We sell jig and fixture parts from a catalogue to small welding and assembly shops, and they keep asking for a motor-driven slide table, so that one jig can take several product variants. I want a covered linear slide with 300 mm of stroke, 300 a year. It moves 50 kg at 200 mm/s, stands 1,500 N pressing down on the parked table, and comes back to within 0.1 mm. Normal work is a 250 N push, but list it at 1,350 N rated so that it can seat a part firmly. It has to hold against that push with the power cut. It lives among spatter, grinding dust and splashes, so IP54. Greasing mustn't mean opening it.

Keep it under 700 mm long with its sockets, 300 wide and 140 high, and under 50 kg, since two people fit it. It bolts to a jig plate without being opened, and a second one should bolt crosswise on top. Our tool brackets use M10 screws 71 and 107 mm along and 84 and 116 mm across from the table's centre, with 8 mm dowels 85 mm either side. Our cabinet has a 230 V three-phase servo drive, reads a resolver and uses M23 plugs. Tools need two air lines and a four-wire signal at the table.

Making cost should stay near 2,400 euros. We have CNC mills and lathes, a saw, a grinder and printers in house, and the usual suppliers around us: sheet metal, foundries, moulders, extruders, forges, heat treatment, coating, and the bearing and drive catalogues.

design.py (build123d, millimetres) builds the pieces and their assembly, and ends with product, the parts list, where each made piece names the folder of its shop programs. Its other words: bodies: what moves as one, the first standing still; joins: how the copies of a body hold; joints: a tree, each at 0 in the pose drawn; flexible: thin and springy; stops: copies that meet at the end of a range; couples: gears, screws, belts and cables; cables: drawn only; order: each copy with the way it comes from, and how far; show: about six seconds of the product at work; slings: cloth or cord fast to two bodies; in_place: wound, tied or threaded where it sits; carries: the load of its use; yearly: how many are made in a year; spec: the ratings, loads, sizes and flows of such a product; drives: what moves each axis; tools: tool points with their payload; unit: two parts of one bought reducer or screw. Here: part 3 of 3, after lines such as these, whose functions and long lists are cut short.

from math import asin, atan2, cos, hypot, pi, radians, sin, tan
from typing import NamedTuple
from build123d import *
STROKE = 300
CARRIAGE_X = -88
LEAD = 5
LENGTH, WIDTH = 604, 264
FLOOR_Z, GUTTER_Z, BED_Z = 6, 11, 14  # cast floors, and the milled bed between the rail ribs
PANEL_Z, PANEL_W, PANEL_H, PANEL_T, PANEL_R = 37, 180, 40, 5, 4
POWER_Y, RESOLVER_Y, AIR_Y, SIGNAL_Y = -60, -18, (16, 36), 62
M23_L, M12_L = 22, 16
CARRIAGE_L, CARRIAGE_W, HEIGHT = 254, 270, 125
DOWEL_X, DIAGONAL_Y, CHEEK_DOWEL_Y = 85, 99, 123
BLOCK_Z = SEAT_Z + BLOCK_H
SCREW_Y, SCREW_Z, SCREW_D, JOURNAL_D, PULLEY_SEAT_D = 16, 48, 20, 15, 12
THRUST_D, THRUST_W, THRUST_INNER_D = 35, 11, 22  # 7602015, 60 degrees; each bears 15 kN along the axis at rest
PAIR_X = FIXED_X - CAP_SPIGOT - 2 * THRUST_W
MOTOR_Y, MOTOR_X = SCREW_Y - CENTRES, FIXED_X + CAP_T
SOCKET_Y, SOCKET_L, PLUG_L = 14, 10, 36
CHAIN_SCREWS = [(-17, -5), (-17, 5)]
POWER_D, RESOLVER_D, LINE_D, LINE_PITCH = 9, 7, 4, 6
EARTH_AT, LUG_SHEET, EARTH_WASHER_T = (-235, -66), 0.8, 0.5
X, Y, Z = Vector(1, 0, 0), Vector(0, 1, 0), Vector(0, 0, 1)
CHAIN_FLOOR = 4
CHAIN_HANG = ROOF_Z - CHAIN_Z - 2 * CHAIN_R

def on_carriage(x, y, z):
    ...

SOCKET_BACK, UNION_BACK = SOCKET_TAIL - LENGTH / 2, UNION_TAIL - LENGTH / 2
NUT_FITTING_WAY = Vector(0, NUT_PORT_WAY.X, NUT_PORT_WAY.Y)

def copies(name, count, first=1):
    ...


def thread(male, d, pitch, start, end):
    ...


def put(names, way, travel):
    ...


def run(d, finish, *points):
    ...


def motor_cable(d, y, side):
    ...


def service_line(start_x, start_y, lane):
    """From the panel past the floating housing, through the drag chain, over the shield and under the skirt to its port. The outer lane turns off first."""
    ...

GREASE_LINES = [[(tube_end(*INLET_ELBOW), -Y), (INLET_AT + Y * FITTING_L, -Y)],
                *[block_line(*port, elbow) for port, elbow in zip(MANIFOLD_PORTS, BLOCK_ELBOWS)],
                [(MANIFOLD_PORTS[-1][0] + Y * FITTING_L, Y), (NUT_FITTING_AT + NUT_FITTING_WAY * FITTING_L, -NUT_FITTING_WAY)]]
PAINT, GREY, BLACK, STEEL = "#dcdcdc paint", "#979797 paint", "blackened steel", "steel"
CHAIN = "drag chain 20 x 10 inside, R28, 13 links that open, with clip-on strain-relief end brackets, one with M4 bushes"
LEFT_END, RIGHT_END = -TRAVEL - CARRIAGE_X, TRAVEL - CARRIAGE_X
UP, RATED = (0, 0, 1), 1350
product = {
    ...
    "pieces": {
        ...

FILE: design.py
        "Cable saddle": {"bought": "cable saddle 18 x 9", "material": "PA6", "finish": "black plastic", "grams": 2},
        "Hose clip": {"bought": "tube clip for three 4 mm lines", "material": "PA6", "finish": "black plastic", "grams": 3},
        "Earth lug": {"bought": "ring terminal M4, 1.5 mm2", "material": "copper", "finish": "tin", "grams": 1},
        "Earth washer": {"bought": "serrated lock washer DIN 6798 A 4.3", "material": "steel", "finish": "zinc steel", "grams": 0.14},
        "Drag chain": {"bought": CHAIN, "material": "PA6-GF30", "finish": "black plastic", "grams": 45},
        "Fixed chain bracket": {"bought": CHAIN, "material": "PA6-GF30", "finish": "black plastic", "grams": 5},
        "Moving chain bracket": {"bought": CHAIN, "material": "PA6-GF30", "finish": "black plastic", "grams": 7,
                                 "threads": [thread(False, 4, 0.7, (*p, -CHAIN_HANG), (*p, CHAIN_FLOOR - CHAIN_HANG)) for p in CHAIN_SCREWS]},
        **{name: {"bought": "ISO2338 6x12"} for name in ("Wall dowel", "Housing dowel", "Bracket dowel", "Riser dowel", "Tongue dowel")},
        "Plate dowel": {"bought": "ISO2338 8x16"},
        "Right wall screw": {"bought": "ISO10642 M6x25", "finish": "#c4c4c4 paint"},
        "Left wall screw": {"bought": "ISO10642 M6x25", "finish": BLACK},
        "Cover screw": {"bought": "ISO10642 M3x10", "finish": PAINT},
        "Shield screw": {"bought": "ISO10642 M3x10", "finish": "#c4c4c4 paint"},
        "Cheek screw": {"bought": "ISO4762 M5x20", "finish": BLACK},
        **{name: {"bought": size} for name, size in {
            "Rating plate screw": "ISO7380 M2.5x6", "Panel screw": "ISO7380 M4x12", "Rail screw": "ISO4762 M5x18", "Housing screw": "ISO4762 M6x65",
            "Cap screw": "ISO10642 M4x12", "Screw pulley set screw": "ISO4026 M4x6", "Motor pulley set screw": "ISO4026 M4x5", "Motor plate washer": "ISO7089 M5",
            "Motor plate screw": "ISO4762 M5x25", "Jack screw": "ISO4017 M5x16", "Jack nut": "ISO4035 M5", "Motor screw": "ISO4762 M5x16", "Saddle screw": "ISO7380 M4x8",
            "Toe screw": "ISO4762 M6x25", "Guard screw": "ISO7380 M4x8", "Hose clip screw": "ISO10642 M4x12", "Earth screw": "ISO7380 M4x8",
            "Fixed chain screw": "ISO10642 M4x12", "Moving chain screw": "ISO10642 M4x14", "Nut screw": "ISO4762 M6x20",
            "Bracket screw": "ISO4762 M6x20", "Outer block screw": "ISO4762 M5x10", "Inner block screw": "ISO4762 M5x50", "Manifold screw": "ISO10642 M4x16",
            "Manifold plug": "ISO4026 M6x5", "Plate screw": "ISO4762 M6x50", "Insert screw": "ISO10642 M3x14", "Scraper screw": "ISO7380 M3x8"}.items()},
    },
    "bodies": {
        "frame": ["Base-1"],
        "carriage": ["Lower carriage-1", "Top plate-1", "Near cheek-1", "Far cheek-1", "Edge insert-1", "Tool socket-1", "Ball nut-1", "Nut bracket-1", "Moving chain bracket-1",
                     "Grease manifold-1", "Grease nipple-1", "Inlet fitting-1", "Nut grease fitting-1",
                     *[c for name, n in {"Block": 4, "Nut screw": 6, "Bracket dowel": 2, "Bracket screw": 4, "Outer block screw": 8, "Inner block screw": 8, "Moving chain screw": 2,
                                         "Block riser": 4, "Riser dowel": 2, "Manifold plug": 2,
                                         "Manifold screw": 2, "Grease fitting": 5, "Grease elbow": 5, "Tongue dowel": 2, "Cheek screw": 8, "Plate dowel": 2, "Plate screw": 8,
                                         "Insert screw": 2, "Hose nipple": 2, "Wiper": 2, "Scraper strip": 2, "Scraper screw": 6}.items() for c in copies(name, n)]],
        "screw": ["Ball screw-1", *copies("Fixed bearing inner ring", 2), "Floating bearing inner ring-1", "Circlip-1", "Spacer-1", "Lock nut-1",
                  "Screw key-1", "Screw pulley-1", "Screw pulley set screw-1"],
        "rotor": ["Motor rotor-1", "Motor key-1", "Motor pulley-1", "Motor pulley set screw-1"],
    },
    "joins": [
        *[[c, "Base-1", "press"] for c in copies("Wall dowel", 4) + copies("Housing dowel", 4)],
        *[[c, "Nut bracket-1", "press"] for c in copies("Bracket dowel", 2)],
        ["Riser dowel-1", "Block riser-3", "press"], ["Riser dowel-2", "Block riser-4", "press"],
        *[[c, "Lower carriage-1", "press"] for c in copies("Tongue dowel", 2)],
        *[[c, "Near cheek-1", "press"] for c in copies("Plate dowel", 2)],
        ["Buffer-1", "Floating housing-1", "press"], ["Buffer-2", "Fixed housing-1", "press"], ["Shaft seal-1", "Bearing cap-1", "press"],
        ["Floating bearing inner ring-1", "Ball screw-1", "press"], ["Circlip-1", "Ball screw-1", "snap"],
    ],
    "joints": [
        {"name": "slide", "type": "slide", "on": "frame", "moves": "carriage", "at": on_carriage(0, 0, BLOCK_Z), "axis": X, "range": [LEFT_END, RIGHT_END]},
        {"name": "screw", "type": "hinge", "on": "frame", "moves": "screw", "at": [PAIR_X + THRUST_W, SCREW_Y, SCREW_Z], "axis": X},
        {"name": "rotor", "type": "hinge", "on": "frame", "moves": "rotor", "at": [MOTOR_X, MOTOR_Y, SCREW_Z], "axis": X},
    ],
    "stops": [{"joint": "slide", "at": LEFT_END, "between": ["Ball nut-1", "Buffer-1"]}, {"joint": "slide", "at": RIGHT_END, "between": ["Ball nut-1", "Buffer-2"]}],
    "couples": [
        {"follows": "screw", "drive": "slide", "ratio": -360 / LEAD, "between": ["Ball screw-1", "Ball nut-1"], "unit": True},
        {"follows": "rotor", "drive": "screw", "between": ["Motor pulley-1", "Screw pulley-1"], "belt": "Belt-1"},
    ],
    # 1.27 Nm rated and 3.8 Nm peak through the 1:1 belt (97%) and the 5 mm lead (90%); 200 mm/s is 2400 rpm, and the brake holds 1600 N
    "drives": [{"joint": "slide", "by": ["Motor stator-1", "Motor rotor-1"], "rated": RATED, "peak": 4100, "speed": 200, "brake": True}],
    "tools": [{"on": "Top plate-1", "at": on_carriage(0, 0, HEIGHT), "payload_kg": 50}],
    "carries": [{"on": ["Top plate-1"], "newtons": 1500}],
    "slings": [["Drag chain-1", "frame", "carriage"]],
    # Servo drive, fuses and two-channel stop circuit are in the controller's cabinet, the measurement board in a box of its own; the stop cuts the drive's power and drops the brake.
    # Motor: 3 x 230 V from the drive, 2.8 A rated and 8.4 A peak, by power socket, power cable (4 x 0.75 mm2, shielded) and power plug.
    # Brake: 24 V 0.3 A from the cabinet's brake output, by a pair of 0.34 mm2 in the same cable.
    # Earth: from the power socket to the motor in that cable, and by a 1.5 mm2 wire to the lug on the base; panel, end walls, shields and cover are screwed to it on bare faces.
    # Resolver (7 V 4 kHz, 50 mA) and thermistor: to the measurement board, by resolver socket, resolver cable (4 shielded pairs) and resolver plug.
    # The measurement board counts the resolver's turns on its battery and the controller limits the travel; the count is set at the cover's zero mark, the fine offset with the calibration gauge.
    # Tool: 24 V 1 A and two sensor signals from the cabinet's I/O, by signal socket, signal plug, signal cable (4 x 0.25 mm2) and tool socket; two air lines at 6 bar beside it.
    "cables": [
        run(POWER_D, "#e8741c plastic", *motor_cable(POWER_D, POWER_Y, -1)),
        run(RESOLVER_D, "#2e8b3d plastic", *motor_cable(RESOLVER_D, RESOLVER_Y, 1)),
        run(2.5, "#b5c41e plastic", ("frame", (SOCKET_BACK, POWER_Y - 7, PANEL_Z), X), ("frame", (EARTH_AT[0] - 14, EARTH_AT[1], BED_Z + 2.3), X)),
        run(LINE_D, "black rubber", *service_line(SOCKET_BACK + 2 + PLUG_L, SIGNAL_Y, 1)),
        *[run(LINE_D, "#2f5fc4 plastic", *service_line(UNION_BACK, y, lane)) for y, lane in zip(AIR_Y, (-1, 0))],
        *[run(LINE_D, "#e6e0cf plastic", *[("carriage", *p) for p in points]) for points in GREASE_LINES],
    ],
    # Cap screws are class 12.9; screws and set screws go in with medium thread locker, grease fittings, plugs and the connector panel with sealant.
    "order": [
        {"put": ["Base-1"]},
        put(copies("Housing dowel", 4), UP, 60),
        put(copies("Wall dowel", 2), -X, 20),
        put(copies("Wall dowel", 2, 3), X, 20),
        put(copies("Rail", 2), UP, 60),
        put(copies("Rail screw", 18), UP, 60),
        put(copies("Rail strip", 2), UP, 30),
        put(["Block-2", "Block-4"], -X, 340),
        put(["Block-1", "Block-3"], -X, 180),
        put(["Grease elbow-1", "Grease elbow-3"], X, 12),
        put(["Grease elbow-2", "Grease elbow-4"], -X, 12),
        put(copies("Block riser", 4), UP, 60),
        put(copies("Outer block screw", 8), UP, 60),
        put("Left end wall-1", -X, 25),
        put(copies("Left wall screw", 4), -X, 35),
        put("Rating plate-1", -X, 20),
        put(copies("Rating plate screw", 2), -X, 20),
        {"group": "panel", "steps": [{"put": ["Connector panel-1"]}, put(["Power socket-1", "Resolver socket-1", "Signal socket-1", *copies("Air union", 2)], -X, 25), put("Signal plug-1", X, 15)]},
        put("@panel", -X, 60),
        put(copies("Panel screw", 4), -X, 30),
        put([*copies("Cable saddle", 2), "Hose clip-1", "Earth lug-1", "Fixed chain bracket-1"], UP, 60),
        put("Earth washer-1", UP, 60),
        put([*copies("Saddle screw", 4), "Hose clip screw-1", "Earth screw-1", *copies("Fixed chain screw", 2)], UP, 60),

        {"group": "cap", "steps": [{"put": ["Bearing cap-1"]}, put("Shaft seal-1", -X, 15)]},
        {"group": "fixed end", "steps": [{"put": ["Fixed housing-1"]}, put("Buffer-2", -X, 15)]},
        {"group": "floating end", "steps": [{"put": ["Floating housing-1"]}, put("Buffer-1", X, 15)]},
        {"group": "motor", "steps": [
            {"put": ["Motor stator-1", "Motor rotor-1", "Motor brake-1", "Motor resolver-1"]},
            put("Motor key-1", UP, 40), put("Motor pulley-1", X, 40), put("Motor pulley set screw-1", UP, 30),
            put("Motor plate-1", X, 45), put(copies("Motor screw", 4), -X, 150)]},
        {"group": "jack", "steps": [{"put": ["Jack screw-1"]}, put("Jack nut-1", -Y, 20)]},
        {"group": "drive", "steps": [
            {"put": ["Ball screw-1", "Ball nut-1"]},
            put("Nut bracket-1", X, 400), put(copies("Nut screw", 6), -X, 30), put(copies("Bracket dowel", 2), UP, 20), put("Nut grease fitting-1", NUT_FITTING_WAY, 15),
            put("@fixed end", X, 120), put("Bearing shim-1", X, 75),
            put(["Fixed bearing inner ring-1", "Fixed bearing outer ring-1"], X, 75), put(["Fixed bearing inner ring-2", "Fixed bearing outer ring-2"], X, 70),
            put("Spacer-1", X, 60), put("@cap", X, 60), put(copies("Cap screw", 4), X, 60), put("Lock nut-1", X, 50),
            put("@floating end", -X, 45), put(["Floating bearing inner ring-1", "Floating bearing outer ring-1"], -X, 25), put("Circlip-1", -X, 15),
            put("@motor", X, 190), put(copies("Motor plate washer", 4), X, 40), put(copies("Motor plate screw", 4), X, 60),
            put("Screw key-1", UP, 45),
            {"put": ["Belt-1"], "in_place": "wound"},
            put("Screw pulley-1", X, 40), put("Screw pulley set screw-1", UP, 35), put("@jack", Y, 25)]},
        put("@drive", UP, 80),
        # The floating housing's screws are tightened later, through the deck's key holes with the carriage run up to it, and the nut's last
        put([*copies("Housing screw", 6), *copies("Toe screw", 2)], UP, 90),
        put("Belt guard-1", UP, 90),
        put(copies("Guard screw", 2), UP, 90),
        put(["Power plug-1", "Resolver plug-1"], -X, 20),
        put("Drag chain-1", UP, 90),
        put("Moving chain bracket-1", UP, 40),
        put("Right end wall-1", X, 25),
        put(copies("Right wall screw", 4), X, 35),
        put("Slot shield-1", -Y, 50), put(copies("Shield screw", 8), -Y, 20),
        put("Slot shield-2", Y, 50), put(copies("Shield screw", 8, 9), Y, 20),
        {"group": "manifold", "steps": [
            {"put": ["Grease manifold-1"]}, put("Manifold plug-1", -X, 15), put("Manifold plug-2", X, 15),
            put(copies("Grease fitting", 2), -Y, 15), put([*copies("Grease fitting", 3, 3), "Inlet fitting-1"], Y, 15)]},
        {"group": "slider", "steps": [{"put": ["Lower carriage-1"]}, put([*copies("Tongue dowel", 2), "Grease elbow-5"], UP, 40), put("Grease nipple-1", Y, 15)]},
        put("@slider", UP, 60),
        put([*copies("Riser dowel", 2), *copies("Inner block screw", 8), *copies("Bracket screw", 4), *copies("Moving chain screw", 2)], UP, 60),
        put("@manifold", UP, 30),
        put(copies("Manifold screw", 2), UP, 30),
        {"group": "near cheek", "steps": [{"put": ["Near cheek-1"]}, put(copies("Plate dowel", 2), UP, 25)]},
        # The plate's screws are tightened on the bench with both cheeks held against this lower carriage as a gauge
        {"group": "bridge", "steps": [{"put": ["Top plate-1"]}, put("@near cheek", -Z, 25), put("Far cheek-1", -Z, 25), put(copies("Plate screw", 8), -Z, 70)]},
        put("@bridge", UP, 60),
        put(copies("Cheek screw", 4), -Y, 40),
        put(copies("Cheek screw", 4, 5), Y, 40),
        {"group": "insert", "steps": [{"put": ["Edge insert-1"]}, put([*copies("Hose nipple", 2), "Tool socket-1"], -Y, 15)]},
        put("@insert", Y, 20),
        put(copies("Insert screw", 2), Y, 20),
        put("Cover-1", X, 620),
        put(copies("Cover screw", 6), UP, 30),
        put("Wiper-1", -X, 100), put("Scraper strip-1", -X, 100), put(copies("Scraper screw", 3), -X, 100),
        put("Wiper-2", X, 30), put("Scraper strip-2", X, 30), put(copies("Scraper screw", 3, 4), X, 30),
    ],
    "show": [
        {"move": {"slide": STROKE / 2 - CARRIAGE_X}, "seconds": 1.8},
        {"move": {"slide": -CARRIAGE_X}, "seconds": 1.3},
        {"move": {"slide": -STROKE / 2 - CARRIAGE_X}, "seconds": 1.3},
        {"move": {"slide": 0}, "seconds": 1},
    ],
    # The slots are a labyrinth of skirt and shield, without bellows; motor, plugs, sockets, blocks, nut and bearings behind it have their own seals.
    "spec": {"size": [LENGTH + PANEL_T + M23_L, CARRIAGE_W, HEIGHT], "grams": 44000, "ip": 54,
             "loads": [{"on": "Top plate-1", "newtons": 1500, "way": [0, 0, -1], "at": on_carriage(DOWEL_X, 0, HEIGHT)}],
             "work": [{"drive": "slide", "by": "motor", "out": "slide", "travel": STROKE, "newtons": 250, "rated": RATED}]},
}
